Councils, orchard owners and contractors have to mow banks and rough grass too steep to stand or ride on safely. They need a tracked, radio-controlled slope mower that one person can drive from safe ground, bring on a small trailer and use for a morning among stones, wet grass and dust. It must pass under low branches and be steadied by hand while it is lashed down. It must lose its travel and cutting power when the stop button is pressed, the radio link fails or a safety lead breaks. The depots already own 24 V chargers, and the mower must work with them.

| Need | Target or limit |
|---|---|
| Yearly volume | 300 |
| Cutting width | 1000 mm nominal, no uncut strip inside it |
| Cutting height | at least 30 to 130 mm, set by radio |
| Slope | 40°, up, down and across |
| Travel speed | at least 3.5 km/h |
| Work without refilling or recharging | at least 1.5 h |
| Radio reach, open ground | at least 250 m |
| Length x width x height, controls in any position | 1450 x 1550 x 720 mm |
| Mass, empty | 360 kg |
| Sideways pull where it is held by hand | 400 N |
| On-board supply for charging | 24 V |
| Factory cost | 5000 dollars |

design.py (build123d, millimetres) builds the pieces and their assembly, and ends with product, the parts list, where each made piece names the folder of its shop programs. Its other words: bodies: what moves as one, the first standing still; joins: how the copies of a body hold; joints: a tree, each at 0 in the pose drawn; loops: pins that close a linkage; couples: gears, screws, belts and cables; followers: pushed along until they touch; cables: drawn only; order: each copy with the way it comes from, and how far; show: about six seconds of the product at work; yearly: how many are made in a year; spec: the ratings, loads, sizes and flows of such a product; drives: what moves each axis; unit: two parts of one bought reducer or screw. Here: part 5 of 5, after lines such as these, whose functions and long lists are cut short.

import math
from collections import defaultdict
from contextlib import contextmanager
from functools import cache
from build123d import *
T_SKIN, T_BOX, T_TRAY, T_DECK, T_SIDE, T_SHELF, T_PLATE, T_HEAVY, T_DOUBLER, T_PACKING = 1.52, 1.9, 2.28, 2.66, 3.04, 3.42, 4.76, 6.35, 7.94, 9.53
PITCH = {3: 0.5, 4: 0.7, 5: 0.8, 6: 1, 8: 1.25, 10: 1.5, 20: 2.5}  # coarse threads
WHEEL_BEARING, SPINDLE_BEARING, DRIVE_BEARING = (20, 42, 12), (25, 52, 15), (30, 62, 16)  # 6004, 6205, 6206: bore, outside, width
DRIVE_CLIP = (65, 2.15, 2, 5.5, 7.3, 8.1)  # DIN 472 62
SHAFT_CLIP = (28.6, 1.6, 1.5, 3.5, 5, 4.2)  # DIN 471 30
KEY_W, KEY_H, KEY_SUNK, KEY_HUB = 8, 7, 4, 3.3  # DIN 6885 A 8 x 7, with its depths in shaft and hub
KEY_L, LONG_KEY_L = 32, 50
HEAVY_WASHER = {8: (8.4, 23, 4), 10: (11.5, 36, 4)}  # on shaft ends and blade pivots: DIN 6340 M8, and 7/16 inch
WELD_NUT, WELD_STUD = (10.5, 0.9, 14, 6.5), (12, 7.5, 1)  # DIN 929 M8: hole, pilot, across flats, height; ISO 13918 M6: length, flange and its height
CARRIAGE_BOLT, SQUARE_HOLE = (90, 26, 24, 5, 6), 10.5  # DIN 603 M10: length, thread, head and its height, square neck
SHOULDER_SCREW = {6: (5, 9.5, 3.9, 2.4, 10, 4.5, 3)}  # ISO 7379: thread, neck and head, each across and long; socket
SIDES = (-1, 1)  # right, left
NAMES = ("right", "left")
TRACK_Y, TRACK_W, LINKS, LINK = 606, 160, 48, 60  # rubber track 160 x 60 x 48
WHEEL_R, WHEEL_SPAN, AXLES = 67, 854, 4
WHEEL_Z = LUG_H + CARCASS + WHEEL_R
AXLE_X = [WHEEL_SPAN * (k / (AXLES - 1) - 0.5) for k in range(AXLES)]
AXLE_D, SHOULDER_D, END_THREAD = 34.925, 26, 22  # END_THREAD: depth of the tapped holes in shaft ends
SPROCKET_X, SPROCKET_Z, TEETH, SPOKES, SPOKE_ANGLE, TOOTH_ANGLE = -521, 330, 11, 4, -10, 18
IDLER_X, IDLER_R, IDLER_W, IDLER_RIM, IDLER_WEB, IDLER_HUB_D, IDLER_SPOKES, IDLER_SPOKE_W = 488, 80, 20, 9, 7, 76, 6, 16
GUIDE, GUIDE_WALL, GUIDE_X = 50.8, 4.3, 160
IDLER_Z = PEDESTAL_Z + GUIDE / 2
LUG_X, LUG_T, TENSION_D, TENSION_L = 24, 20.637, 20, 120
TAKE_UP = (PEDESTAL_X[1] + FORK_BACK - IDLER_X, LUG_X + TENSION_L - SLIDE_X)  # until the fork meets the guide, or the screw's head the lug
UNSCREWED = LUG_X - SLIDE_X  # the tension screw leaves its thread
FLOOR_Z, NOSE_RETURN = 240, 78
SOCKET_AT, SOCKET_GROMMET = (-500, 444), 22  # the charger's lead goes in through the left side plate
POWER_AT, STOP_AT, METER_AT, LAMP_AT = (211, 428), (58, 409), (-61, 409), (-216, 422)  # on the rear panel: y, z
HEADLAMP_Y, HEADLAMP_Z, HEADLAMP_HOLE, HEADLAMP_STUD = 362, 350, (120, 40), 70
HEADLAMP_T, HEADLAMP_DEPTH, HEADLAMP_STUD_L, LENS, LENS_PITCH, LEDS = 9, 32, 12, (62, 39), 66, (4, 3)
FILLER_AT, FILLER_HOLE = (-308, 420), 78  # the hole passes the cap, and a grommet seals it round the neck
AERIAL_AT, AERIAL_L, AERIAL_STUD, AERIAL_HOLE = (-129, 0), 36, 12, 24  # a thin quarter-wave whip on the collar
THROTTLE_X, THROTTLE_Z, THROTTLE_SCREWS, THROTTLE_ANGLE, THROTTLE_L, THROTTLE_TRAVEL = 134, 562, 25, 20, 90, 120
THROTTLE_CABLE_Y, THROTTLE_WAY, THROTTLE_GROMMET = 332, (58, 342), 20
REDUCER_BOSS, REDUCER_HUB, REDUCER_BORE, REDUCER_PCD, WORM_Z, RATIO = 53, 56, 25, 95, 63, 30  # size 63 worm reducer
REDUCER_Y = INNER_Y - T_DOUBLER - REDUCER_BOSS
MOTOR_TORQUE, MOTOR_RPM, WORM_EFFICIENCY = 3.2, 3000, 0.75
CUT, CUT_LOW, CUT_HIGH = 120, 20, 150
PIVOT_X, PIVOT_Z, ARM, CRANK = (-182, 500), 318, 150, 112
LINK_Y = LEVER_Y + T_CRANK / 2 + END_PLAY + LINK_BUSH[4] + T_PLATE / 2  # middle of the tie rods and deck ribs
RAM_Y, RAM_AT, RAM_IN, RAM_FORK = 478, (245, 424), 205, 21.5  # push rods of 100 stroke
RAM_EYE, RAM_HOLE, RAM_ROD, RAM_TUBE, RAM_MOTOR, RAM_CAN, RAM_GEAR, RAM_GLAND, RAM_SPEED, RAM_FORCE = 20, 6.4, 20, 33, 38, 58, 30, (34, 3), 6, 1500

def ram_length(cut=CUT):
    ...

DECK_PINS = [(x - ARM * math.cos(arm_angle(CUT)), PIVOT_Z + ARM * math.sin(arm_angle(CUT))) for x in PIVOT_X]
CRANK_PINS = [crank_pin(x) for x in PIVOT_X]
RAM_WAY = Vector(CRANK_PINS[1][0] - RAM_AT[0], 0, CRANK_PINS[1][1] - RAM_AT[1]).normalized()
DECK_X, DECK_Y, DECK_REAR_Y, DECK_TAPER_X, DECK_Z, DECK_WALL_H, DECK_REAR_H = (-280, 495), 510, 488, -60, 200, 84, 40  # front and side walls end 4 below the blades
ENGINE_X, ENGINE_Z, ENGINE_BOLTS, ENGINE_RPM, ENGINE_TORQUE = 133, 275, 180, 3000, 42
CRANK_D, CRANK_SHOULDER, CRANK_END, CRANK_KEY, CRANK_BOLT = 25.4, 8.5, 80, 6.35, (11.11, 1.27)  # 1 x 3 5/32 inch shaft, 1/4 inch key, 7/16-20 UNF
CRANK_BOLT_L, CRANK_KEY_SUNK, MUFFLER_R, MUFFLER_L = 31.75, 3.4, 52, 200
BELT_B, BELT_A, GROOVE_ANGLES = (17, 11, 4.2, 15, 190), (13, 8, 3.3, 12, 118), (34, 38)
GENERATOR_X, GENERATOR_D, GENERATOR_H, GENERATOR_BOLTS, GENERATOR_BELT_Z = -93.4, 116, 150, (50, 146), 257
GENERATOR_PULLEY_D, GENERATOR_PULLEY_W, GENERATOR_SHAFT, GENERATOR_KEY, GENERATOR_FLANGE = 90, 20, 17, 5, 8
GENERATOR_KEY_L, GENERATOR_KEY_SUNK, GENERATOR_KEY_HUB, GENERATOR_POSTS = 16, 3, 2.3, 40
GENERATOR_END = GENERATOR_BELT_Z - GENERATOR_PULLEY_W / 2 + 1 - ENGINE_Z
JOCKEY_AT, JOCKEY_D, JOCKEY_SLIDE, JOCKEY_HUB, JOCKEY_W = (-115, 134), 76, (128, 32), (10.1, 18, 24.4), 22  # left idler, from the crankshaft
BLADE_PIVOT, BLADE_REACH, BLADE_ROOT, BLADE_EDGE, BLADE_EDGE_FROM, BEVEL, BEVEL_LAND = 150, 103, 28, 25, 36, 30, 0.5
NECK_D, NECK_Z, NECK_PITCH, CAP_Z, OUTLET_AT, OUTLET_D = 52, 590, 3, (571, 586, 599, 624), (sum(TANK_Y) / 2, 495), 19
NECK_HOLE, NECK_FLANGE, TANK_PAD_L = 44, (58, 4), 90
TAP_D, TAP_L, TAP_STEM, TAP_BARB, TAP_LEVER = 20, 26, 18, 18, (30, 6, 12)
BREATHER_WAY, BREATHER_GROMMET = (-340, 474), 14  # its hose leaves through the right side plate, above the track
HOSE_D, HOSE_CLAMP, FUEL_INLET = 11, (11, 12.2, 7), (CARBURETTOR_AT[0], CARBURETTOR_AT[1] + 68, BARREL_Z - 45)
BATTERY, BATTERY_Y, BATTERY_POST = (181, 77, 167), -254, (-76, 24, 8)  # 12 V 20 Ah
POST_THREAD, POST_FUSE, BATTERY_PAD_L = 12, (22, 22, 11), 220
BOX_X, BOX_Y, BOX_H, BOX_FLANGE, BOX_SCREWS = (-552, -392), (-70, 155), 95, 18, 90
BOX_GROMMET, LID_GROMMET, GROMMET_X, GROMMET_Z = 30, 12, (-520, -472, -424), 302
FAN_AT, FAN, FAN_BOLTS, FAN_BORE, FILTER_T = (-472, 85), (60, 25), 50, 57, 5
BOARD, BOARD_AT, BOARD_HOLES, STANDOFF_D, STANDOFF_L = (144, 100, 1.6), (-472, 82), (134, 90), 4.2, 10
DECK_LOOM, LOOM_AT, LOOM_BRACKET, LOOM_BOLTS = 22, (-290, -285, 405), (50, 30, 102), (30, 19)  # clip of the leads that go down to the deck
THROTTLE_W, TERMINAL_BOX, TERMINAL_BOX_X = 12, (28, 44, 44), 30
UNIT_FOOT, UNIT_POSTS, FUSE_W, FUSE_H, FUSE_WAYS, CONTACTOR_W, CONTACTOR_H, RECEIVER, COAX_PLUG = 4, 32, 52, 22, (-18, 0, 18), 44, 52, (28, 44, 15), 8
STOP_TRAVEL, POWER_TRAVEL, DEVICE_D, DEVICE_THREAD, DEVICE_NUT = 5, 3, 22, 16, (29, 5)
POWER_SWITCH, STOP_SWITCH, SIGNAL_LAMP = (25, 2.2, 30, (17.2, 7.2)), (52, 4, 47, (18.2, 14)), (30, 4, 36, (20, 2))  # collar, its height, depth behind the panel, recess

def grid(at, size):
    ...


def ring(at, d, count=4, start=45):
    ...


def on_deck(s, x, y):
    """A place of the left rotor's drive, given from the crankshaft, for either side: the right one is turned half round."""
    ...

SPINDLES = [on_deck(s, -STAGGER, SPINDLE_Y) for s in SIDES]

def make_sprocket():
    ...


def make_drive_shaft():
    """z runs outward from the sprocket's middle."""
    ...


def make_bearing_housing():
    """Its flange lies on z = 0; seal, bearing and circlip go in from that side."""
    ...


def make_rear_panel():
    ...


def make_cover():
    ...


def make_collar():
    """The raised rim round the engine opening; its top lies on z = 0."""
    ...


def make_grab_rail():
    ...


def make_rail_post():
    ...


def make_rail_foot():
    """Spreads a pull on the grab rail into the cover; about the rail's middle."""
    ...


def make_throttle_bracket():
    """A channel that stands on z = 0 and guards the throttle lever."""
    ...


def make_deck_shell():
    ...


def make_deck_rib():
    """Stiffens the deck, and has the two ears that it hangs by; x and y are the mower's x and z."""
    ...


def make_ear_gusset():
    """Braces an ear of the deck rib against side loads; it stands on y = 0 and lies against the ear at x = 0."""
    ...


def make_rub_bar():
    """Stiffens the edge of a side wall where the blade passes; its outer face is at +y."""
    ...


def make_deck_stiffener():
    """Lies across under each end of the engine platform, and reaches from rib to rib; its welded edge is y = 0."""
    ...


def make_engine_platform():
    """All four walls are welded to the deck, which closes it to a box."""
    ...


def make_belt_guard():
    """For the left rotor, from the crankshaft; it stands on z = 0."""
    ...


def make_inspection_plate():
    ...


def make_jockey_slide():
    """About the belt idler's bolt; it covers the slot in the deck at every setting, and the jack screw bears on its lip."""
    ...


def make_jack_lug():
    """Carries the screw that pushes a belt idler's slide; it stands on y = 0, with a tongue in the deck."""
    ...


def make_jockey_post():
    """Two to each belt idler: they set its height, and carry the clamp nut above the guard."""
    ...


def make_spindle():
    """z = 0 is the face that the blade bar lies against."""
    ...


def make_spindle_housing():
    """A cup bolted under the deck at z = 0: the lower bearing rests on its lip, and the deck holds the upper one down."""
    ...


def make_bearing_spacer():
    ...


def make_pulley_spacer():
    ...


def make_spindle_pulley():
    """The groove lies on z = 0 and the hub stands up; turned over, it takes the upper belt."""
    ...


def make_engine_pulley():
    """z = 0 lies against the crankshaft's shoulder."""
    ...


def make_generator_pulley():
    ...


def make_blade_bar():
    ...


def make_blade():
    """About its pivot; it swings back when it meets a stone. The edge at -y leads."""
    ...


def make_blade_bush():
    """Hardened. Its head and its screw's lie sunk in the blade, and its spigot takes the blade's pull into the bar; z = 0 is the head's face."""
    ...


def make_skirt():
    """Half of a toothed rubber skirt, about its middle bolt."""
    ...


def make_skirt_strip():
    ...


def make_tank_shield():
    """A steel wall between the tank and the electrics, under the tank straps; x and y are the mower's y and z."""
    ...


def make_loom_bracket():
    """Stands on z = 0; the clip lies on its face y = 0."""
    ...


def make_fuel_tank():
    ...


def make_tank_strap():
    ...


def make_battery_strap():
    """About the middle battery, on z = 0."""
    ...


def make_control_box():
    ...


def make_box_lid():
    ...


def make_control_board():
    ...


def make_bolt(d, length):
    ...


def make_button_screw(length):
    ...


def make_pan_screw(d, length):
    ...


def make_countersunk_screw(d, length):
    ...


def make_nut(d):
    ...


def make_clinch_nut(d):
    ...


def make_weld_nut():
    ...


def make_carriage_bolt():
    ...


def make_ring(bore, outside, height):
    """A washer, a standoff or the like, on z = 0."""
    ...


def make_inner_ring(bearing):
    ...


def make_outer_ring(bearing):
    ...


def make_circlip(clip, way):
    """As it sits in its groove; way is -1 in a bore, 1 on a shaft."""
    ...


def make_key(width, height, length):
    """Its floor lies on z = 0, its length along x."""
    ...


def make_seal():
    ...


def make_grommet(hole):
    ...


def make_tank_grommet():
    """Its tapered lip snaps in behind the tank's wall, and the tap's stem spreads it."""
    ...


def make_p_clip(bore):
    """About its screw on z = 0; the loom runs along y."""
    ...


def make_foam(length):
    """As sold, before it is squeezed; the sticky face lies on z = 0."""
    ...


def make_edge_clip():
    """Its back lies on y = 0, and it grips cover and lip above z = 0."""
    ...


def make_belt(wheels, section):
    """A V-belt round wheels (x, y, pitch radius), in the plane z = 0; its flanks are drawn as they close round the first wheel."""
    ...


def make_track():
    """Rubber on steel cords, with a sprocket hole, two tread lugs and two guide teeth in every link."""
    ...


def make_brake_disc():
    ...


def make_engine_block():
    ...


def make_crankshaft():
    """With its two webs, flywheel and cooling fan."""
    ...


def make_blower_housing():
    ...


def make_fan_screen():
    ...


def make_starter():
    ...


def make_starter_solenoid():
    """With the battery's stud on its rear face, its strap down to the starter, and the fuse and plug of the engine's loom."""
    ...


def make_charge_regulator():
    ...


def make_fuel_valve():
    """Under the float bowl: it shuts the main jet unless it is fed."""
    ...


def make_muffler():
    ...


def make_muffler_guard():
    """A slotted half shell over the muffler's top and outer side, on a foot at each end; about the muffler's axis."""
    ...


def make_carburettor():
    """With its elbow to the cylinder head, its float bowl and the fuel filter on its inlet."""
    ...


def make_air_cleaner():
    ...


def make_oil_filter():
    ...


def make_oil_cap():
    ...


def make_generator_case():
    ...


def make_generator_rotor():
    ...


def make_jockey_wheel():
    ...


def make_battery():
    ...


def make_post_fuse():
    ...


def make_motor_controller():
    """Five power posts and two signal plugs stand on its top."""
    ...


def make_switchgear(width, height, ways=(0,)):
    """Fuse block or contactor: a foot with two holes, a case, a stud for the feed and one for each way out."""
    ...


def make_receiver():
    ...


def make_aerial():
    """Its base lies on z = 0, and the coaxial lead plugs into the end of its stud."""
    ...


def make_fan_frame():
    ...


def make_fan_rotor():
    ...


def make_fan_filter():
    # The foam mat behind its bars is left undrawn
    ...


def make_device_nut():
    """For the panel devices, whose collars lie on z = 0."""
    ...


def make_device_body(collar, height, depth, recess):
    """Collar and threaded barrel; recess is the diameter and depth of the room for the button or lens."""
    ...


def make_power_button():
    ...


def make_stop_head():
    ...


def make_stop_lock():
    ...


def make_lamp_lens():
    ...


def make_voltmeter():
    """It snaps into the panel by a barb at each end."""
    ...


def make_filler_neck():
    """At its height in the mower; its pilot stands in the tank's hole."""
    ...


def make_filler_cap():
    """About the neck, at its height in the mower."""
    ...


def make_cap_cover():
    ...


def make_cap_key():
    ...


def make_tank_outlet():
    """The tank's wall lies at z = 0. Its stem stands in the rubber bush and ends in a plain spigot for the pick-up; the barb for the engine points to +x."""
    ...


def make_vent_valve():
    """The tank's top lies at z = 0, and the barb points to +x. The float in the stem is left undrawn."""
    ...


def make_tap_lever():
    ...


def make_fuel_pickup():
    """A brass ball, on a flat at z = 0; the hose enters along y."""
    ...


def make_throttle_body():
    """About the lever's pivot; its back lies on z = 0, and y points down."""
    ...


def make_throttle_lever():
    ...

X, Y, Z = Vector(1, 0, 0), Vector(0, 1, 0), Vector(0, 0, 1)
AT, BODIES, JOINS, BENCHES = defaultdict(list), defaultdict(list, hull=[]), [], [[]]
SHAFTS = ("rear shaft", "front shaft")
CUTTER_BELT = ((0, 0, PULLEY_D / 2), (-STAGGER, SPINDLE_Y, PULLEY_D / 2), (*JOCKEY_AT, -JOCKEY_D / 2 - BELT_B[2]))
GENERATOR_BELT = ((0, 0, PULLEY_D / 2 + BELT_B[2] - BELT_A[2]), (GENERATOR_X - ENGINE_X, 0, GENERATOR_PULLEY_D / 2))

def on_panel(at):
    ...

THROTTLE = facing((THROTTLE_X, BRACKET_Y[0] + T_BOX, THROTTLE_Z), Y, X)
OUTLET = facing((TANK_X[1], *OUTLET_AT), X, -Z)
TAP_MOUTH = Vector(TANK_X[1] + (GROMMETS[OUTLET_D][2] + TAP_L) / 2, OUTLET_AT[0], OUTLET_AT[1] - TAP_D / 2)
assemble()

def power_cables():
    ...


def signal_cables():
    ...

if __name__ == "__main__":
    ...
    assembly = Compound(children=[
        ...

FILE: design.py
        *[place * make_brake_disc() for place in AT["Brake disc"]],  # Brake disc
        *[place * make_bearing_housing() for place in AT["Bearing housing"]],  # Bearing housing
        *[place * make_seal() for place in AT["Shaft seal"]],  # Shaft seal
        *[place * make_inner_ring(DRIVE_BEARING) for place in AT["Bearing 6206 inner"]],  # Bearing 6206 inner
        *[place * make_outer_ring(DRIVE_BEARING) for place in AT["Bearing 6206 outer"]],  # Bearing 6206 outer
        *[place * make_circlip(DRIVE_CLIP, -1) for place in AT["Drive circlip"]],  # Drive circlip
        *[place * make_drive_shaft() for place in AT["Drive shaft"]],  # Drive shaft
        *[place * make_key(KEY_W, KEY_H, LONG_KEY_L) for place in AT["Key 8x7x50"]],  # Key 8x7x50
        *[place * make_bolt(8, 35) for place in AT["Bolt M8x35"]],  # Bolt M8x35
        *[place * make_ring(*HEAVY_WASHER[10]) for place in AT["Heavy washer M10"]],  # Heavy washer M10
        *[place * make_bolt(10, 20) for place in AT["Bolt M10x20"]],  # Bolt M10x20
        *[place * make_key(KEY_W, KEY_H, KEY_L) for place in AT["Key 8x7x32"]],  # Key 8x7x32
        *[place * make_sprocket() for place in AT["Sprocket"]],  # Sprocket
        *[place * make_circlip(SHAFT_CLIP, 1) for place in AT["Shaft circlip"]],  # Shaft circlip
        *[place * make_deck_shell() for place in AT["Deck shell"]],  # Deck shell
        *[place * make_deck_rib() for place in AT["Deck rib"]],  # Deck rib
        *[place * make_ear_gusset() for place in AT["Ear gusset"]],  # Ear gusset
        *[place * make_rub_bar() for place in AT["Rub bar"]],  # Rub bar
        *[place * make_deck_stiffener() for place in AT["Deck stiffener"]],  # Deck stiffener
        *[place * make_jack_lug() for place in AT["Jack lug"]],  # Jack lug
        *[place * make_skirt() for place in AT["Skirt"]],  # Skirt
        *[place * make_skirt_strip() for place in AT["Skirt strip"]],  # Skirt strip
        *[place * make_bolt(6, 16) for place in AT["Bolt M6x16"]],  # Bolt M6x16
        *[place * make_spindle_housing() for place in AT["Spindle housing"]],  # Spindle housing
        *[place * make_inner_ring(SPINDLE_BEARING) for place in AT["Bearing 6205 inner"]],  # Bearing 6205 inner
        *[place * make_outer_ring(SPINDLE_BEARING) for place in AT["Bearing 6205 outer"]],  # Bearing 6205 outer
        *[place * make_bearing_spacer() for place in AT["Bearing spacer"]],  # Bearing spacer
        *[place * make_spindle() for place in AT["Spindle"]],  # Spindle
        *[place * make_bolt(8, 16) for place in AT["Bolt M8x16"]],  # Bolt M8x16
        *[place * make_pulley_spacer() for place in AT["Pulley spacer"]],  # Pulley spacer
        *[place * make_spindle_pulley() for place in AT["Spindle pulley"]],  # Spindle pulley
        *[place * make_blade_bar() for place in AT["Blade bar"]],  # Blade bar
        *[place * make_blade_bush() for place in AT["Blade bush"]],  # Blade bush
        *[place * make_blade() for place in AT["Blade"]],  # Blade
        *[place * make_countersunk_screw(10, 30) for place in AT["Countersunk screw M10x30"]],  # Countersunk screw M10x30
        *[place * make_nut(10) for place in AT["Lock nut M10"]],  # Lock nut M10
        *[place * make_bolt(10, 16) for place in AT["Bolt M10x16"]],  # Bolt M10x16
        *[place * make_jockey_slide() for place in AT["Jockey slide"]],  # Jockey slide
        *[place * make_carriage_bolt() for place in AT["Carriage bolt"]],  # Carriage bolt
        *[place * make_ring(*JOCKEY_HUB) for place in AT["Jockey hub"]],  # Jockey hub
        *[place * make_jockey_wheel() for place in AT["Jockey wheel"]],  # Jockey wheel
        *[place * make_jockey_post() for place in AT["Jockey post"]],  # Jockey post
        *[place * make_bolt(6, 60) for place in AT["Bolt M6x60"]],  # Bolt M6x60
        *[place * make_engine_platform() for place in AT["Engine platform"]],  # Engine platform
        *[place * make_weld_nut() for place in AT["Weld nut"]],  # Weld nut
        *[place * make_engine_block() for place in AT["Engine block"]],  # Engine block
        *[place * make_blower_housing() for place in AT["Blower housing"]],  # Blower housing
        *[place * make_fan_screen() for place in AT["Fan screen"]],  # Fan screen
        *[place * make_starter() for place in AT["Starter"]],  # Starter
        *[place * make_starter_solenoid() for place in AT["Starter solenoid"]],  # Starter solenoid
        *[place * make_charge_regulator() for place in AT["Charge regulator"]],  # Charge regulator
        *[place * make_muffler() for place in AT["Muffler"]],  # Muffler
        *[place * make_muffler_guard() for place in AT["Muffler guard"]],  # Muffler guard
        *[place * make_carburettor() for place in AT["Carburettor"]],  # Carburettor
        *[place * make_fuel_valve() for place in AT["Fuel valve"]],  # Fuel valve
        *[place * make_air_cleaner() for place in AT["Air cleaner"]],  # Air cleaner
        *[place * make_oil_filter() for place in AT["Oil filter"]],  # Oil filter
        *[place * make_oil_cap() for place in AT["Oil cap"]],  # Oil cap
        *[place * make_crankshaft() for place in AT["Crankshaft"]],  # Crankshaft
        *[place * make_key(CRANK_KEY, CRANK_KEY, LONG_KEY_L) for place in AT["Crank key"]],  # Crank key
        *[place * make_engine_pulley() for place in AT["Engine pulley"]],  # Engine pulley
        *[place * make_bolt(CRANK_BOLT[0], CRANK_BOLT_L) for place in AT["Crank bolt"]],  # Crank bolt
        *[place * make_generator_case() for place in AT["Generator case"]],  # Generator case
        *[place * make_generator_rotor() for place in AT["Generator rotor"]],  # Generator rotor
        *[place * make_key(GENERATOR_KEY, GENERATOR_KEY, GENERATOR_KEY_L) for place in AT["Key 5x5x16"]],  # Key 5x5x16
        *[place * make_generator_pulley() for place in AT["Generator pulley"]],  # Generator pulley
        *[place * make_ring(*HEAVY_WASHER[8]) for place in AT["Heavy washer M8"]],  # Heavy washer M8
        *[place * make_belt(GENERATOR_BELT, BELT_A) for place in AT["Generator belt"]],  # Generator belt
        *[place * make_belt(CUTTER_BELT, BELT_B) for place in AT["Cutter belt"]],  # Cutter belt
        *[place * make_belt_guard() for place in AT["Belt guard"]],  # Belt guard
        *[place * make_inspection_plate() for place in AT["Inspection plate"]],  # Inspection plate
        *[place * make_battery() for place in AT["Battery"]],  # Battery
        *[place * make_battery_strap() for place in AT["Battery strap"]],  # Battery strap
        *[place * make_foam(BATTERY_PAD_L) for place in AT["Battery pad"]],  # Battery pad
        *[place * make_post_fuse() for place in AT["Post fuse"]],  # Post fuse
        *[place * make_bolt(6, 20) for place in AT["Bolt M6x20"]],  # Bolt M6x20
        *[place * make_loom_bracket() for place in AT["Loom bracket"]],  # Loom bracket
        *[place * make_p_clip(DECK_LOOM) for place in AT["P-clip 22"]],  # P-clip 22
        *[place * make_button_screw(12) for place in AT["Button screw M6x12"]],  # Button screw M6x12
        *[place * make_motor_controller() for place in AT["Motor controller"]],  # Motor controller
        *[place * make_bolt(6, 12) for place in AT["Bolt M6x12"]],  # Bolt M6x12
        *[place * make_control_box() for place in AT["Control box"]],  # Control box
        *[place * make_ring(3, STANDOFF_D, STANDOFF_L) for place in AT["Standoff"]],  # Standoff
        *[place * make_clinch_nut(4) for place in AT["Clinch nut M4"]],  # Clinch nut M4
        *[place * make_grommet(BOX_GROMMET) for place in AT["Grommet 30"]],  # Grommet 30
        *[place * make_control_board() for place in AT["Control board"]],  # Control board
        *[place * make_pan_screw(3, 6) for place in AT["Pan screw M3x6"]],  # Pan screw M3x6
        *[place * make_receiver() for place in AT["Receiver"]],  # Receiver
        *[place * make_switchgear(FUSE_W, FUSE_H, FUSE_WAYS) for place in AT["Fuse block"]],  # Fuse block
        *[place * make_switchgear(CONTACTOR_W, CONTACTOR_H) for place in AT["Contactor"]],  # Contactor
        *[place * make_box_lid() for place in AT["Box lid"]],  # Box lid
        *[place * make_grommet(LID_GROMMET) for place in AT["Grommet 12"]],  # Grommet 12
        *[place * make_pan_screw(4, 8) for place in AT["Pan screw M4x8"]],  # Pan screw M4x8
        *[place * make_fan_frame() for place in AT["Fan frame"]],  # Fan frame
        *[place * make_fan_rotor() for place in AT["Fan rotor"]],  # Fan rotor
        *[place * make_fan_filter() for place in AT["Fan filter"]],  # Fan filter
        *[place * make_grommet(SOCKET_GROMMET) for place in AT["Grommet 22"]],  # Grommet 22
        *[place * make_grommet(BREATHER_GROMMET) for place in AT["Grommet 14"]],  # Grommet 14
        *[place * make_tank_shield() for place in AT["Tank shield"]],  # Tank shield
        *[place * make_pan_screw(4, 35) for place in AT["Pan screw M4x35"]],  # Pan screw M4x35
        *[place * make_fuel_tank() for place in AT["Fuel tank"]],  # Fuel tank
        *[place * make_filler_neck() for place in AT["Filler neck"]],  # Filler neck
        *[place * make_tank_outlet() for place in AT["Tank outlet"]],  # Tank outlet
        *[place * make_tap_lever() for place in AT["Tap lever"]],  # Tap lever
        *[place * make_vent_valve() for place in AT["Vent valve"]],  # Vent valve
        *[place * make_tank_grommet() for place in AT["Grommet 19"]],  # Grommet 19
        *[place * make_fuel_pickup() for place in AT["Fuel pickup"]],  # Fuel pickup
        *[place * make_tank_strap() for place in AT["Tank strap"]],  # Tank strap
        *[place * make_foam(TANK_PAD_L) for place in AT["Tank pad"]],  # Tank pad
        *[place * make_ring(*HOSE_CLAMP) for place in AT["Hose clamp"]],  # Hose clamp
        *[place * make_track() for place in AT["Track"]],  # Track
        *[place * make_rear_panel() for place in AT["Rear panel"]],  # Rear panel
        *[place * make_device_body(*POWER_SWITCH) for place in AT["Power switch"]],  # Power switch
        *[place * make_power_button() for place in AT["Power button"]],  # Power button
        *[place * make_device_nut() for place in AT["Panel nut"]],  # Panel nut
        *[place * make_device_body(*STOP_SWITCH) for place in AT["Stop switch"]],  # Stop switch
        *[place * make_stop_head() for place in AT["Stop head"]],  # Stop head
        *[place * make_stop_lock() for place in AT["Stop lock"]],  # Stop lock
        *[place * make_device_body(*SIGNAL_LAMP) for place in AT["Signal lamp"]],  # Signal lamp
        *[place * make_lamp_lens() for place in AT["Lamp lens"]],  # Lamp lens
        *[place * make_voltmeter() for place in AT["Voltmeter"]],  # Voltmeter
        *[place * make_cover() for place in AT["Cover"]],  # Cover
        *[place * make_collar() for place in AT["Collar"]],  # Collar
        *[place * make_throttle_bracket() for place in AT["Throttle bracket"]],  # Throttle bracket
        *[place * make_grab_rail() for place in AT["Grab rail"]],  # Grab rail
        *[place * make_rail_foot() for place in AT["Rail foot"]],  # Rail foot
        *[place * make_rail_post() for place in AT["Rail post"]],  # Rail post
        *[place * make_grommet(THROTTLE_GROMMET) for place in AT["Grommet 20"]],  # Grommet 20
        *[place * make_throttle_body() for place in AT["Throttle body"]],  # Throttle body
        *[place * make_throttle_lever() for place in AT["Throttle lever"]],  # Throttle lever
        *[place * make_edge_clip() for place in AT["Edge clip"]],  # Edge clip
        *[place * make_aerial() for place in AT["Aerial"]],  # Aerial
        *[place * make_grommet(FILLER_HOLE) for place in AT["Grommet 78"]],  # Grommet 78
        *[place * make_filler_cap() for place in AT["Filler cap"]],  # Filler cap
        *[place * make_cap_cover() for place in AT["Cap cover"]],  # Cap cover
        *[place * make_cap_key() for place in AT["Cap key"]],  # Cap key
    ])


def made(material, finish, *names):
    return {name: {"folder": name.lower().replace(" ", "_"), "material": material, "finish": finish} for name in names}


def bought(name, parts, **more):
    """The parts of something bought: material, finish, grams and, if it has them, its threads."""
    return {part: {"bought": name, "material": material, "finish": finish, "grams": grams, **({"threads": threads} if threads else {}), **more} for part, (material, finish, grams, *threads) in parts.items()}


def thread(d, start, end, male=False, pitch=None, at=(0, 0)):
    return {"male": male, "d": d, "pitch": pitch or PITCH[d], "from": [*at, start], "to": [*at, end]}


def joint(name, kind, on, moves, at, axis, **more):
    return {"name": name, "type": kind, "on": on, "moves": moves, "at": list(at), "axis": list(axis), **more}


def each_side(rule):
    """What the right and the left side each have; the rule takes the sign, the name and the copy's number."""
    return [entry for n, (s, side) in enumerate(zip(SIDES, NAMES), 1) for entry in rule(s, side, n)]


TEAL, BLACK, ZINC = "#12c4cf paint", "black paint", "zinc steel"
STROKE = [ram_length(cut) - ram_length() for cut in (CUT_LOW, CUT_HIGH)]
TRACK_TORQUE = MOTOR_TORQUE * RATIO * WORM_EFFICIENCY
POST_TOP = BATTERY[2] + BATTERY_POST[2]
WHEELS = range(1, 2 * AXLES + 1)

product = {
    "name": "Tracked radio-controlled slope mower",
    "yearly": 300,
    "pieces": {
        **made("mild steel S235", TEAL, "Right side plate", "Left side plate", "Doubler", "Cross member", "Stringer", "Tapped tab", "Shelf", "Track beam", "Gusset", "Front gusset", "Pedestal", "Side rail", "Guide", "Tension lug", "Lug cheek",
               "Slide", "Slide cap", "Fork arm", "Grab rail", "Rail post", "Rail foot"),
        **made("structural steel S355", TEAL, "Road axle"),
        **made("steel DC01", TEAL, "Nose", "Rear panel", "Cover", "Collar", "Throttle bracket"),
        **made("mild steel S235", BLACK, "Cross shaft", "Bell crank", "Ram lever", "Ram ear", "Tie rod", "Rear pivot plate", "Front pivot plate", "Pivot pin", "Right lift rail", "Left lift rail", "Tray", "Tray beam", "Tank cheek", "Tray packing", "Loom bracket",
               "Deck shell", "Deck rib", "Ear gusset", "Rub bar", "Deck stiffener", "Jack lug", "Engine platform", "Jockey slide", "Skirt strip"),
        **made("steel DC01", BLACK, "Belt guard", "Inspection plate", "Tank strap", "Tank shield", "Battery strap", "Control box", "Box lid"),
        **made("cast iron", "#3c3d42 paint", "Road wheel", "Idler"),
        **made("ductile iron", "#3c3d42 paint", "Sprocket"),
        **made("steel C45", ZINC, "Drive shaft", "Spindle", "Idler axle", "Link sleeve"),
        **made("steel C45", "blackened steel", "Blade bush"),
        **made("mild steel S235", ZINC, "Idler sleeve", "Bearing spacer", "Pulley spacer", "Jockey post"),
        **made("aluminium 6061-T6", BLACK, "Bearing housing"),
        **made("aluminium 6061-T6", "aluminium", "Spindle housing", "Spindle pulley", "Engine pulley", "Generator pulley"),
        **made("structural steel S355", BLACK, "Blade bar"),
        **made("wear steel 450 HB", BLACK, "Blade"),
        **made("rubber EPDM", "black rubber", "Skirt"),
        **made("HDPE", "black plastic", "Fuel tank"),
        **made("FR4", "green plastic", "Control board"),
        # Bolts are class 8.8, the blades' countersunk screws 10.9.
        # Every screw in a tapped hole, clinch nut or weld nut is set with threadlocker, which is listed as no join
        **{name: {"bought": f"{standard} {name.split()[-1]}"} for name in AT for kind, standard in
           {"Bolt": "ISO4017", "Button screw": "ISO7380", "Pan screw": "ISO7045", "Countersunk screw": "ISO10642", "Lock nut": "ISO7040", "Thin nut": "ISO4035", "Washer": "ISO7089", "Clinch nut": "CLINCH"}.items() if name.startswith(kind + " M")},
        "Tension screw": {"bought": f"ISO4017 M{TENSION_D}x{TENSION_L}", "finish": "blackened steel"},
        "Standoff": {"bought": f"STANDOFF M3x{STANDOFF_L}"},
        **bought("hexagon weld nut DIN 929 M8, plain steel", {"Weld nut": ("mild steel S235", BLACK, 6.3, thread(8, -WELD_NUT[1], WELD_NUT[3]))}),
        **bought("weld stud M6 x 12, ISO 13918 PT, steel 4.8, copper plated", {"Weld stud": ("mild steel S235", "copper plated steel", 2.3, thread(6, 2, WELD_STUD[0], True))}),
        **bought("carriage bolt M10 x 90, DIN 603, class 8.8, zinc plated", {"Carriage bolt": (ZINC, ZINC, 65, thread(10, -CARRIAGE_BOLT[0], CARRIAGE_BOLT[1] - CARRIAGE_BOLT[0], True))}),
        **bought("deep groove ball bearing 6004-2RS, 20 x 42 x 12", {"Bearing 6004 inner": ("bearing steel 100Cr6", "steel", 23), "Bearing 6004 outer": ("bearing steel 100Cr6", "steel", 46)}),
        **bought("deep groove ball bearing 6205-2RS, 25 x 52 x 15", {"Bearing 6205 inner": ("bearing steel 100Cr6", "steel", 42), "Bearing 6205 outer": ("bearing steel 100Cr6", "steel", 86)}),
        **bought("deep groove ball bearing 6206-2RS, 30 x 62 x 16", {"Bearing 6206 inner": ("bearing steel 100Cr6", "steel", 65), "Bearing 6206 outer": ("bearing steel 100Cr6", "steel", 135)}),
        **bought("bore circlip DIN 472 42 x 1.75, groove 44.5 x 1.85", {"Wheel circlip": ("spring steel", "blackened steel", 5.4)}, flexible=True),
        **bought("bore circlip DIN 472 62 x 2, groove 65 x 2.15", {"Drive circlip": ("spring steel", "blackened steel", 12)}, flexible=True),
        **bought("shaft circlip DIN 471 30 x 1.5, groove 28.6 x 1.6", {"Shaft circlip": ("spring steel", "blackened steel", 3.2)}, flexible=True),
        **bought("rotary shaft seal 35 x 47 x 7, type AS, nbr", {"Shaft seal": ("rubber NBR", "black rubber", 12)}),
        **bought("parallel key DIN6885 A 8 x 7 x 32, steel C45", {"Key 8x7x32": ("steel C45", "steel", 13.3)}),
        **bought("parallel key DIN6885 A 8 x 7 x 50, steel C45", {"Key 8x7x50": ("steel C45", "steel", 21.2)}),
        **bought("parallel key DIN6885 A 5 x 5 x 16, steel C45", {"Key 5x5x16": ("steel C45", "steel", 2.9)}),
        **bought("parallel key 1/4 x 1/4 inch, 50 long, steel C45", {"Crank key": ("steel C45", "steel", 15.4)}),
        **bought("hexagon bolt 7/16-20 UNF x 1 1/4, grade 8", {"Crank bolt": ("alloy steel", ZINC, 36, thread(CRANK_BOLT[0], 0, -CRANK_BOLT_L, True, CRANK_BOLT[1]))}),
        **bought("heavy washer 7/16, 36 x 4, zinc steel", {"Heavy washer M10": (ZINC, ZINC, 29)}),
        **bought("heavy washer DIN 6340 M8, 23 x 4, zinc steel", {"Heavy washer M8": (ZINC, ZINC, 11)}),
        **bought("large or penny washer ISO7093 M8, 24 x 2, zinc steel", {"Large washer M8": (ZINC, ZINC, 6.2)}),
        **bought("shoulder screw 6 x 30, M5, ISO 7379, 12.9", {"Shoulder screw 6x30": ("alloy steel 12.9", "blackened steel", 10.4, thread(5, -SHOULDER_SCREW[6][3], -SHOULDER_SCREW[6][1], True))}),
        **bought("flanged sintered bush 16 x 22 x 16, flange 28 x 3", {"Pivot bush": ("sintered bronze", "bronze", 23.6)}),
        **bought("flanged sintered bush 14 x 20 x 8, flange 26 x 3", {"Link bush": ("sintered bronze", "bronze", 13)}),
        **bought("rubber grommet for a 30 mm hole, 30 x 24, 2 mm panel", {"Grommet 30": ("rubber", "black rubber", 4.2)}, flexible=True),
        **bought("NBR filler neck grommet for a 78 mm hole, 78 x 52, 2 mm panel", {"Grommet 78": ("rubber NBR", "black rubber", 24)}, flexible=True),
        **bought("rubber grommet for a 22 mm hole, 22 x 16, 3 mm panel", {"Grommet 22": ("rubber", "black rubber", 2.5)}, flexible=True),
        **bought("rubber grommet for a 14 mm hole, 14 x 8, 3 mm panel", {"Grommet 14": ("rubber", "black rubber", 1.4)}, flexible=True),
        **bought("NBR fuel tank grommet for a 19 mm hole, 19 x 12, 4 mm wall", {"Grommet 19": ("rubber NBR", "black rubber", 2.4)}, flexible=True),
        **bought("rubber grommet for a 20 mm hole, 20 x 15, 2 mm panel", {"Grommet 20": ("rubber", "black rubber", 2)}, flexible=True),
        **bought("rubber grommet for a 12 mm hole, 12 x 8, 2 mm panel", {"Grommet 12": ("rubber", "black rubber", 1)}, flexible=True),
        **bought("cushioned loom clamp 12 mm, band 15 wide, M6", {"P-clip 12": (ZINC, ZINC, 12)}),
        **bought("cushioned loom clamp 22 mm, band 15 wide, M6", {"P-clip 22": (ZINC, ZINC, 17)}),
        **bought("self-adhesive NBR foam tape 25 x 6, 90 long", {"Tank pad": ("foam", "black rubber", 2)}),
        **bought("self-adhesive NBR foam tape 25 x 6, 220 long", {"Battery pad": ("foam", "black rubber", 5)}),
        **bought("spring steel edge clip 32 x 10, for 4.5 mm", {"Edge clip": ("stainless spring steel 301", "stainless steel", 3.8)}, flexible=True),
        **bought("wrapped V-belt B35 for mowers, polyester cords, 17 x 11, inside length 889", {"Cutter belt": ("rubber", "black rubber", 170)}, flexible=True),
        **bought("cogged raw-edge V-belt AX30, polyester cords, 13 x 8, inside length 762", {"Generator belt": ("rubber", "black rubber", 85)}, flexible=True),
        **bought("flat belt idler 76 x 22 with sealed ball bearing, bore 10", {"Jockey hub": ("steel", "steel", 35), "Jockey wheel": ("steel", ZINC, 210)}),
        **bought("rubber track 160 x 60 x 48 links, steel cords and cores", {"Track": ("rubber", "#3a3b40 rubber", 13000)}, flexible=True),
        **bought("worm gearbox 30:1, size 63, with brushless motor 24 V 1000 W 3000 rpm, Hall sensors and spring brake 8 N m", {
            "Gearbox case": ("aluminium A380", "aluminium", 4300, *[thread(8, s * REDUCER_BOSS, s * (REDUCER_BOSS - 16), at=at) for s in SIDES for at in ring((0, 0), REDUCER_PCD)]),
            "Worm wheel": ("bronze on an iron hub", "bronze", 1400), "Worm": ("hardened steel", "steel", 500), "Motor stator": ("aluminium, iron and copper", BLACK, 3300),
            "Motor rotor": ("steel and magnets", "steel", 1300), "Motor brake": ("steel and copper", "dark grey paint", 1360), "Brake disc": ("friction lining", "dark grey plastic", 140)}),
        **bought("electric linear actuator 24 V, 1500 N, 6 mm/s, stroke 100", {"Ram housing": ("aluminium and zinc", "aluminium", 450), "Ram motor": ("steel", BLACK, 273), "Ram rod": ("stainless steel", "chrome", 277)}),
        **bought("single-cylinder petrol engine 608 cc, 14 kW, vertical shaft 25.4 x 80 mm, with 12 V starter motor, starter solenoid with 5 A fuse, charging coil and regulator, pulse fuel pump, fuel cut-off solenoid and guarded muffler", {
            "Engine block": ("aluminium A380", "aluminium", 17500, *[thread(8, 0, END_THREAD, at=at) for at in grid((0, 0), (ENGINE_BOLTS, ENGINE_BOLTS))]),
            "Crankshaft": ("forged steel and cast iron", "steel", 12000, thread(CRANK_BOLT[0], -CRANK_END, END_THREAD + 10 - CRANK_END, pitch=CRANK_BOLT[1])),
            "Blower housing": ("PP-GF30", "#3a3b40 plastic", 1500), "Fan screen": ("PP-GF30", "#2e2f33 plastic", 250), "Starter": ("steel and copper", BLACK, 2300), "Muffler": ("aluminised steel", "dark grey paint", 2600),
            "Starter solenoid": ("steel and copper", "black plastic", 180), "Charge regulator": ("aluminium", "aluminium", 70), "Fuel valve": ("steel and copper", ZINC, 45), "Muffler guard": ("aluminised steel", BLACK, 140),
            "Carburettor": ("aluminium A380", "aluminium", 800), "Air cleaner": ("PP", "black plastic", 500), "Oil filter": ("steel", "white paint", 250), "Oil cap": ("PA6-GF30", "orange plastic", 30)}),
        **bought("belt-driven generator 28 V DC 2500 W with rectifier and regulator", {"Generator case": ("aluminium, iron and copper", "aluminium", 4000), "Generator rotor": ("steel and magnets", "steel", 2000, thread(8, GENERATOR_END, GENERATOR_END + END_THREAD))}),
        **bought("sealed lead-acid battery 12 V 20 Ah, 181 x 77 x 167", {
            "Battery": ("lead in ABS", "black plastic", 5900, *[thread(6, POST_TOP, POST_TOP - POST_THREAD, at=(BATTERY_POST[0], s * BATTERY_POST[1])) for s in SIDES])}),
        **bought("battery terminal fuse 200 A 58 V, with insulating bush for M6", {"Post fuse": ("ceramic and copper", "black plastic", 18)}),
        **bought("brushless motor controller 24 V, 60 A rated, 120 A peak, with Hall inputs and brake output", {"Motor controller": ("aluminium", "aluminium", 650)}),
        **bought("fuse block 32 V, one feed and three ways, with MIDI fuses 23 A, 125 A and 150 A", {"Fuse block": ("PA6-GF30", "black plastic", 150)}),
        **bought("DC contactor 200 A, coil 24 V 0.4 A", {"Contactor": ("PA6-GF30", "black plastic", 380)}),
        **bought("radio receiver 2.4 GHz, 8 channels, 5 V, with fail-safe and coaxial socket", {"Receiver": ("ABS", "black plastic", 18)}),
        **bought("quarter-wave whip aerial 2.4 GHz, panel mount M6, with coaxial lead", {"Aerial": ("brass", "black plastic", 6, thread(6, 0, -AERIAL_STUD, True))}),
        **bought("fan filter 60 x 60 x 5, guard with washable foam mat", {"Fan filter": ("ABS", "black plastic", 7)}),
        **bought("axial fan 60 x 60 x 25 with ribbed corners, 24 V 2 W", {"Fan frame": ("PBT-GF30", "black plastic", 40), "Fan rotor": ("PBT-GF30", "dark grey plastic", 26)}),
        **bought("LED work lamp 24 V 12 W, flush, 158 x 56, two M6 studs", {
            "Headlamp": ("aluminium A380", BLACK, 260, *[thread(6, 0, -HEADLAMP_STUD_L, True, at=(s * HEADLAMP_STUD, 0)) for s in SIDES]), "Headlamp lens": ("PC", "#dde1ea plastic", 8)}),
        **bought("metal push button 22 mm, latching, 24 V 5 A", {"Power switch": ("stainless steel 304", "stainless steel", 29, thread(DEVICE_D, 0, -DEVICE_THREAD, True, 1.5)), "Power button": ("stainless steel 304", "stainless steel", 5)}),
        **bought("emergency stop button 22 mm, 40 mm head, key release, 1 NO + 1 NC, with guard ring", {
            "Stop switch": ("PA6", "black plastic", 42, thread(DEVICE_D, 0, -DEVICE_THREAD, True, 1.5)), "Stop head": ("PA6", "red plastic", 14), "Stop lock": ("zinc", "dark grey paint", 12)}),
        **bought("signal lamp 22 mm, LED, 24 V, red dome in a chrome bezel", {"Signal lamp": ("brass", "chrome", 30, thread(DEVICE_D, 0, -DEVICE_THREAD, True, 1.5)), "Lamp lens": ("PC", "red plastic", 4)}),
        **bought("panel nut M22 x 1.5, nickel brass", {"Panel nut": ("nickel brass", "nickel", 7, thread(DEVICE_D, -T_SKIN, -T_SKIN - DEVICE_NUT[1], pitch=1.5))}),
        **bought("snap-in panel voltmeter 8 to 36 V, 58 x 31", {"Voltmeter": ("ABS", "black plastic", 22)}),
        **bought("spin-weld filler neck for a 44 mm hole, thread 52 x 3, 60 high", {"Filler neck": ("HDPE", "black plastic", 61, thread(NECK_D, CAP_Z[0] - NECK_PITCH, NECK_Z, True, NECK_PITCH))}),
        **bought("locking fuel cap with NBR seal and roll-over vent, thread 52 x 3", {"Filler cap": ("acetal (POM)", "black plastic", 45, thread(NECK_D, CAP_Z[0], NECK_Z, pitch=NECK_PITCH)), "Cap cover": ("aluminium", "#1f86b8 paint", 60), "Cap key": ("steel and PP", "black plastic", 12)}),
        **bought("push-in fuel tap, quarter turn, stem 13, barbs for 3 and 6 mm hose", {"Tank outlet": ("acetal (POM)", "black plastic", 13), "Tap lever": ("acetal (POM)", "red plastic", 3)}),
        **bought("push-in tank vent with float and roll-over valve, open at 40 degrees while dry, stem 13, barb for 5 x 8 mm hose", {"Vent valve": ("acetal (POM)", "black plastic", 7)}),
        **bought("weighted fuel pick-up 18 mm with strainer, for 3 x 5 mm hose", {"Fuel pickup": ("brass", "brass", 23)}),
        **bought("ear hose clamp 11 mm, band 7 wide, stainless", {"Hose clamp": ("stainless steel 304", "stainless steel", 1.2)}),
        **bought("throttle control with friction lever and Bowden cable", {"Throttle body": ("zinc", ZINC, 110, *[thread(6, 0, THROTTLE_W, at=(s * THROTTLE_SCREWS, 0)) for s in SIDES]), "Throttle lever": ("steel", "chrome", 40)}),
    },
    "bodies": dict(BODIES),
    # The receiver's glue is double-sided foam tape, and the filler neck's weld to the tank is a spin weld
    "joins": JOINS,

    # The belt idlers and the generator are set in slots and bolted fast; these settings are not listed as joints
    # The blades' "load" is their own centrifugal force
    "joints": [
        *each_side(lambda s, side, n: [
            joint(f"{side} track", "hinge", "hull", f"{side} sprocket", (SPROCKET_X, s * TRACK_Y, SPROCKET_Z), Y),
            joint(f"{side} motor", "hinge", "hull", f"{side} rotor", (SPROCKET_X, s * REDUCER_Y, SPROCKET_Z + WORM_Z), X),
            *[joint(f"{side} wheel {k}", "hinge", "hull", f"{side} wheel {k}", (AXLE_X[(k - 1) % AXLES], s * TRACK_Y, WHEEL_Z), Y) for k in WHEELS],
            joint(f"{side} tension screw", "screw", "hull", f"{side} tension screw", (LUG_X, s * TRACK_Y, IDLER_Z), X, pitch=PITCH[TENSION_D], range=[360 * mm / PITCH[TENSION_D] for mm in (UNSCREWED, TAKE_UP[1])], comes_out=True),
            joint(f"{side} slide", "slide", "hull", f"{side} slide", (GUIDE_X, s * TRACK_Y, IDLER_Z), X, range=list(TAKE_UP)),
            joint(f"{side} idler", "hinge", f"{side} slide", f"{side} idler", (IDLER_X, s * TRACK_Y, IDLER_Z), Y),
            joint(f"{side} ram", "hinge", "hull", f"{side} ram", (RAM_AT[0], s * RAM_Y, RAM_AT[1]), Y),
            joint(f"{side} lift", "slide", f"{side} ram", f"{side} rod", (RAM_AT[0], s * RAM_Y, RAM_AT[1]), RAM_WAY, range=STROKE)]),
        *[joint(body, "hinge", "hull", body, (x, 0, PIVOT_Z), Y) for x, body in zip(PIVOT_X, SHAFTS)],
        joint("deck", "hinge", SHAFTS[1], "deck", (DECK_PINS[1][0], 0, DECK_PINS[1][1]), Y),
        joint("engine", "hinge", "deck", "crankshaft", (ENGINE_X, 0, ENGINE_Z), -Z),
        joint("generator", "hinge", "deck", "generator", (GENERATOR_X, 0, ENGINE_Z), -Z),
        *each_side(lambda s, side, n: [
            joint(f"{side} tie rod", "hinge", SHAFTS[1], f"{side} tie rod", (CRANK_PINS[1][0], s * LINK_Y, CRANK_PINS[1][1]), Y),
            joint(f"{side} spindle", "hinge", "deck", f"{side} spindle", (*SPINDLES[n - 1], DECK_Z), -Z),
            joint(f"{side} jockey", "hinge", "deck", f"{side} jockey", (*on_deck(s, *JOCKEY_AT), DECK_Z), -Z),
            *[joint(f"{side} blade {k}", "hinge", f"{side} spindle", f"{side} blade {k}", (SPINDLES[n - 1][0] + w * BLADE_PIVOT, SPINDLES[n - 1][1], CUT), Z, holds_by="load") for k, w in enumerate(SIDES, 1)]]),
        joint("filler cap", "screw", "hull", "filler cap", (*FILLER_AT, NECK_Z), Z, pitch=NECK_PITCH, range=[0, 360 * (NECK_Z - CAP_Z[0]) / NECK_PITCH], comes_out=True),
        joint("fuel tap", "hinge", "hull", "tap lever", OUTLET.position, X, range=[0, 90], holds_by=["Tap lever-1", "Tank outlet-1"]),
        joint("fan", "hinge", "hull", "fan", (*FAN_AT, FLOOR_Z + BOX_H), Z),
        joint("throttle", "hinge", "hull", "throttle lever", THROTTLE.position, -Y, range=[0, THROTTLE_TRAVEL], holds_by=["Throttle lever-1", "Throttle body-1"]),
        joint("stop button", "slide", "hull", "stop button", on_panel(STOP_AT).position, X, range=[0, STOP_TRAVEL], holds_by=["Stop head-1", "Stop switch-1"]),
        joint("power button", "slide", "hull", "power button", on_panel(POWER_AT).position, X, range=[0, POWER_TRAVEL], holds_by=["Power button-1", "Power switch-1"]),
    ],
    "loops": [
        {"between": ["deck", SHAFTS[0]], "at": [DECK_PINS[0][0], 0, DECK_PINS[0][1]], "axis": list(Y)},
        *each_side(lambda s, side, n: [
            {"between": [f"{side} tie rod", SHAFTS[0]], "at": [CRANK_PINS[0][0], s * LINK_Y, CRANK_PINS[0][1]], "axis": list(Y)},
            {"between": [f"{side} rod", SHAFTS[1]], "at": [CRANK_PINS[1][0], s * RAM_Y, CRANK_PINS[1][1]], "axis": list(Y)}])],
    "couples": [
        {"follows": "generator", "drive": "engine", "between": ["Generator pulley-1", "Engine pulley-1"], "belt": "Generator belt-1"},
        *each_side(lambda s, side, n: [
            {"follows": f"{side} motor", "drive": f"{side} track", "ratio": RATIO, "between": [f"Worm-{n}", f"Worm wheel-{n}"], "unit": True},
            {"follows": f"{side} idler", "drive": f"{side} track", "between": [f"Idler-{n}", f"Sprocket-{n}"], "belt": f"Track-{n}"},
            *[{"follows": f"{side} wheel {k}", "drive": f"{side} track", "between": [BODIES[f"{side} wheel {k}"][0], f"Sprocket-{n}"], "belt": f"Track-{n}"} for k in WHEELS],
            {"follows": f"{side} spindle", "drive": "engine", "between": [f"Spindle pulley-{n}", "Engine pulley-1"], "belt": f"Cutter belt-{n}"},
            {"follows": f"{side} jockey", "drive": "engine", "between": [f"Jockey wheel-{n}", "Engine pulley-1"], "belt": f"Cutter belt-{n}", "crossed": True}])],
    # It is the track's tension, not a spring or a weight, that keeps each slide against its screw
    "followers": each_side(lambda s, side, n: [{"joint": f"{side} slide", "between": [f"Slide cap-{n}", f"Tension screw-{n}"], "toward": -1}]),
    # The push rods' "brake" is their self-locking screw
    "drives": [
        {"joint": "engine", "by": ["Engine block-1", "Crankshaft-1"], "rated": ENGINE_TORQUE, "peak": ENGINE_TORQUE, "speed": 6 * ENGINE_RPM},
        *each_side(lambda s, side, n: [
            {"joint": f"{side} track", "by": [f"Motor stator-{n}", f"Motor rotor-{n}"], "rated": TRACK_TORQUE, "peak": 2.5 * TRACK_TORQUE, "speed": 6 * MOTOR_RPM / RATIO, "brake": True},
            {"joint": f"{side} lift", "by": [f"Ram housing-{n}", f"Ram rod-{n}"], "rated": RAM_FORCE, "peak": RAM_FORCE, "speed": RAM_SPEED, "brake": True}])],
    # 24 V bus, 100 A rated and 240 A peak: two batteries in series feed the fuse block, and the generator gives 89 A into it through the 125 A fuse (16 mm2).
    #   Behind the 150 A fuse and the contactor: two motor controllers of 120 A peak. Each has three phase leads and a loom for its motor's Hall sensors and brake.
    #   Behind the 23 A fuse (2.5 mm2) and the board's 7.5 A fuse: two push rods (1.5 A each, reversing relays).
    #   Behind the board's 3 A fuse: panel, lamps (1 A), fan (0.1 A), contactor coil (0.4 A) and the 5 V regulator.
    # 5 V, 0.5 A, from the board's regulator: processor and receiver, whose coaxial lead goes to the aerial. The processor sends speed and direction to each controller.
    # 12 V, 120 A for a few seconds: the third battery feeds the starter through the 200 A fuse on its post and the starter solenoid; the engine's coil and regulator charge it.
    #   Behind the solenoid's 5 A fuse: its coil (3 A) and the carburettor's fuel valve (0.3 A), each switched by a relay on the board.
    # The stop button opens the coil supply: the contactor drops, the controllers go dead, the brakes close, the ignition is earthed and the fuel valve shuts.
    #   The valve opens only while it is fed, so a broken lead or a loose plug stops the engine too.
    "cables": power_cables() + signal_cables(),
    # Tracks and belts are endless, and are levered on with their tensioners slack
    "order": BENCHES[0],
    "show": [{"light": True, "seconds": 0.5}, {"move": {"right lift": STROKE[0] * 0.7, "engine": 720}, "seconds": 2},
             {"move": {"right track": 360, "left track": 360, "engine": 2160}, "seconds": 3, "steady": True}, {"move": {"right lift": STROKE[1], "engine": 2880}, "seconds": 1.5}],
    "spec": {"size": [1287, 1372, 624], "grams": 300000, "volts": 24,
             "flows": [{"of": "petrol", "in": [FILLER_AT[0], *OUTLET_AT], "out": list(TAP_MOUTH - Z * (TAP_BARB - 2)), "bore": 2.5}],
             "loads": [{"on": "Grab rail-1", "newtons": 400, "way": list(Y)}, {"joint": "right track", "newton_metres": 2.5 * TRACK_TORQUE}, {"joint": "right lift", "newtons": RAM_FORCE}]},
}
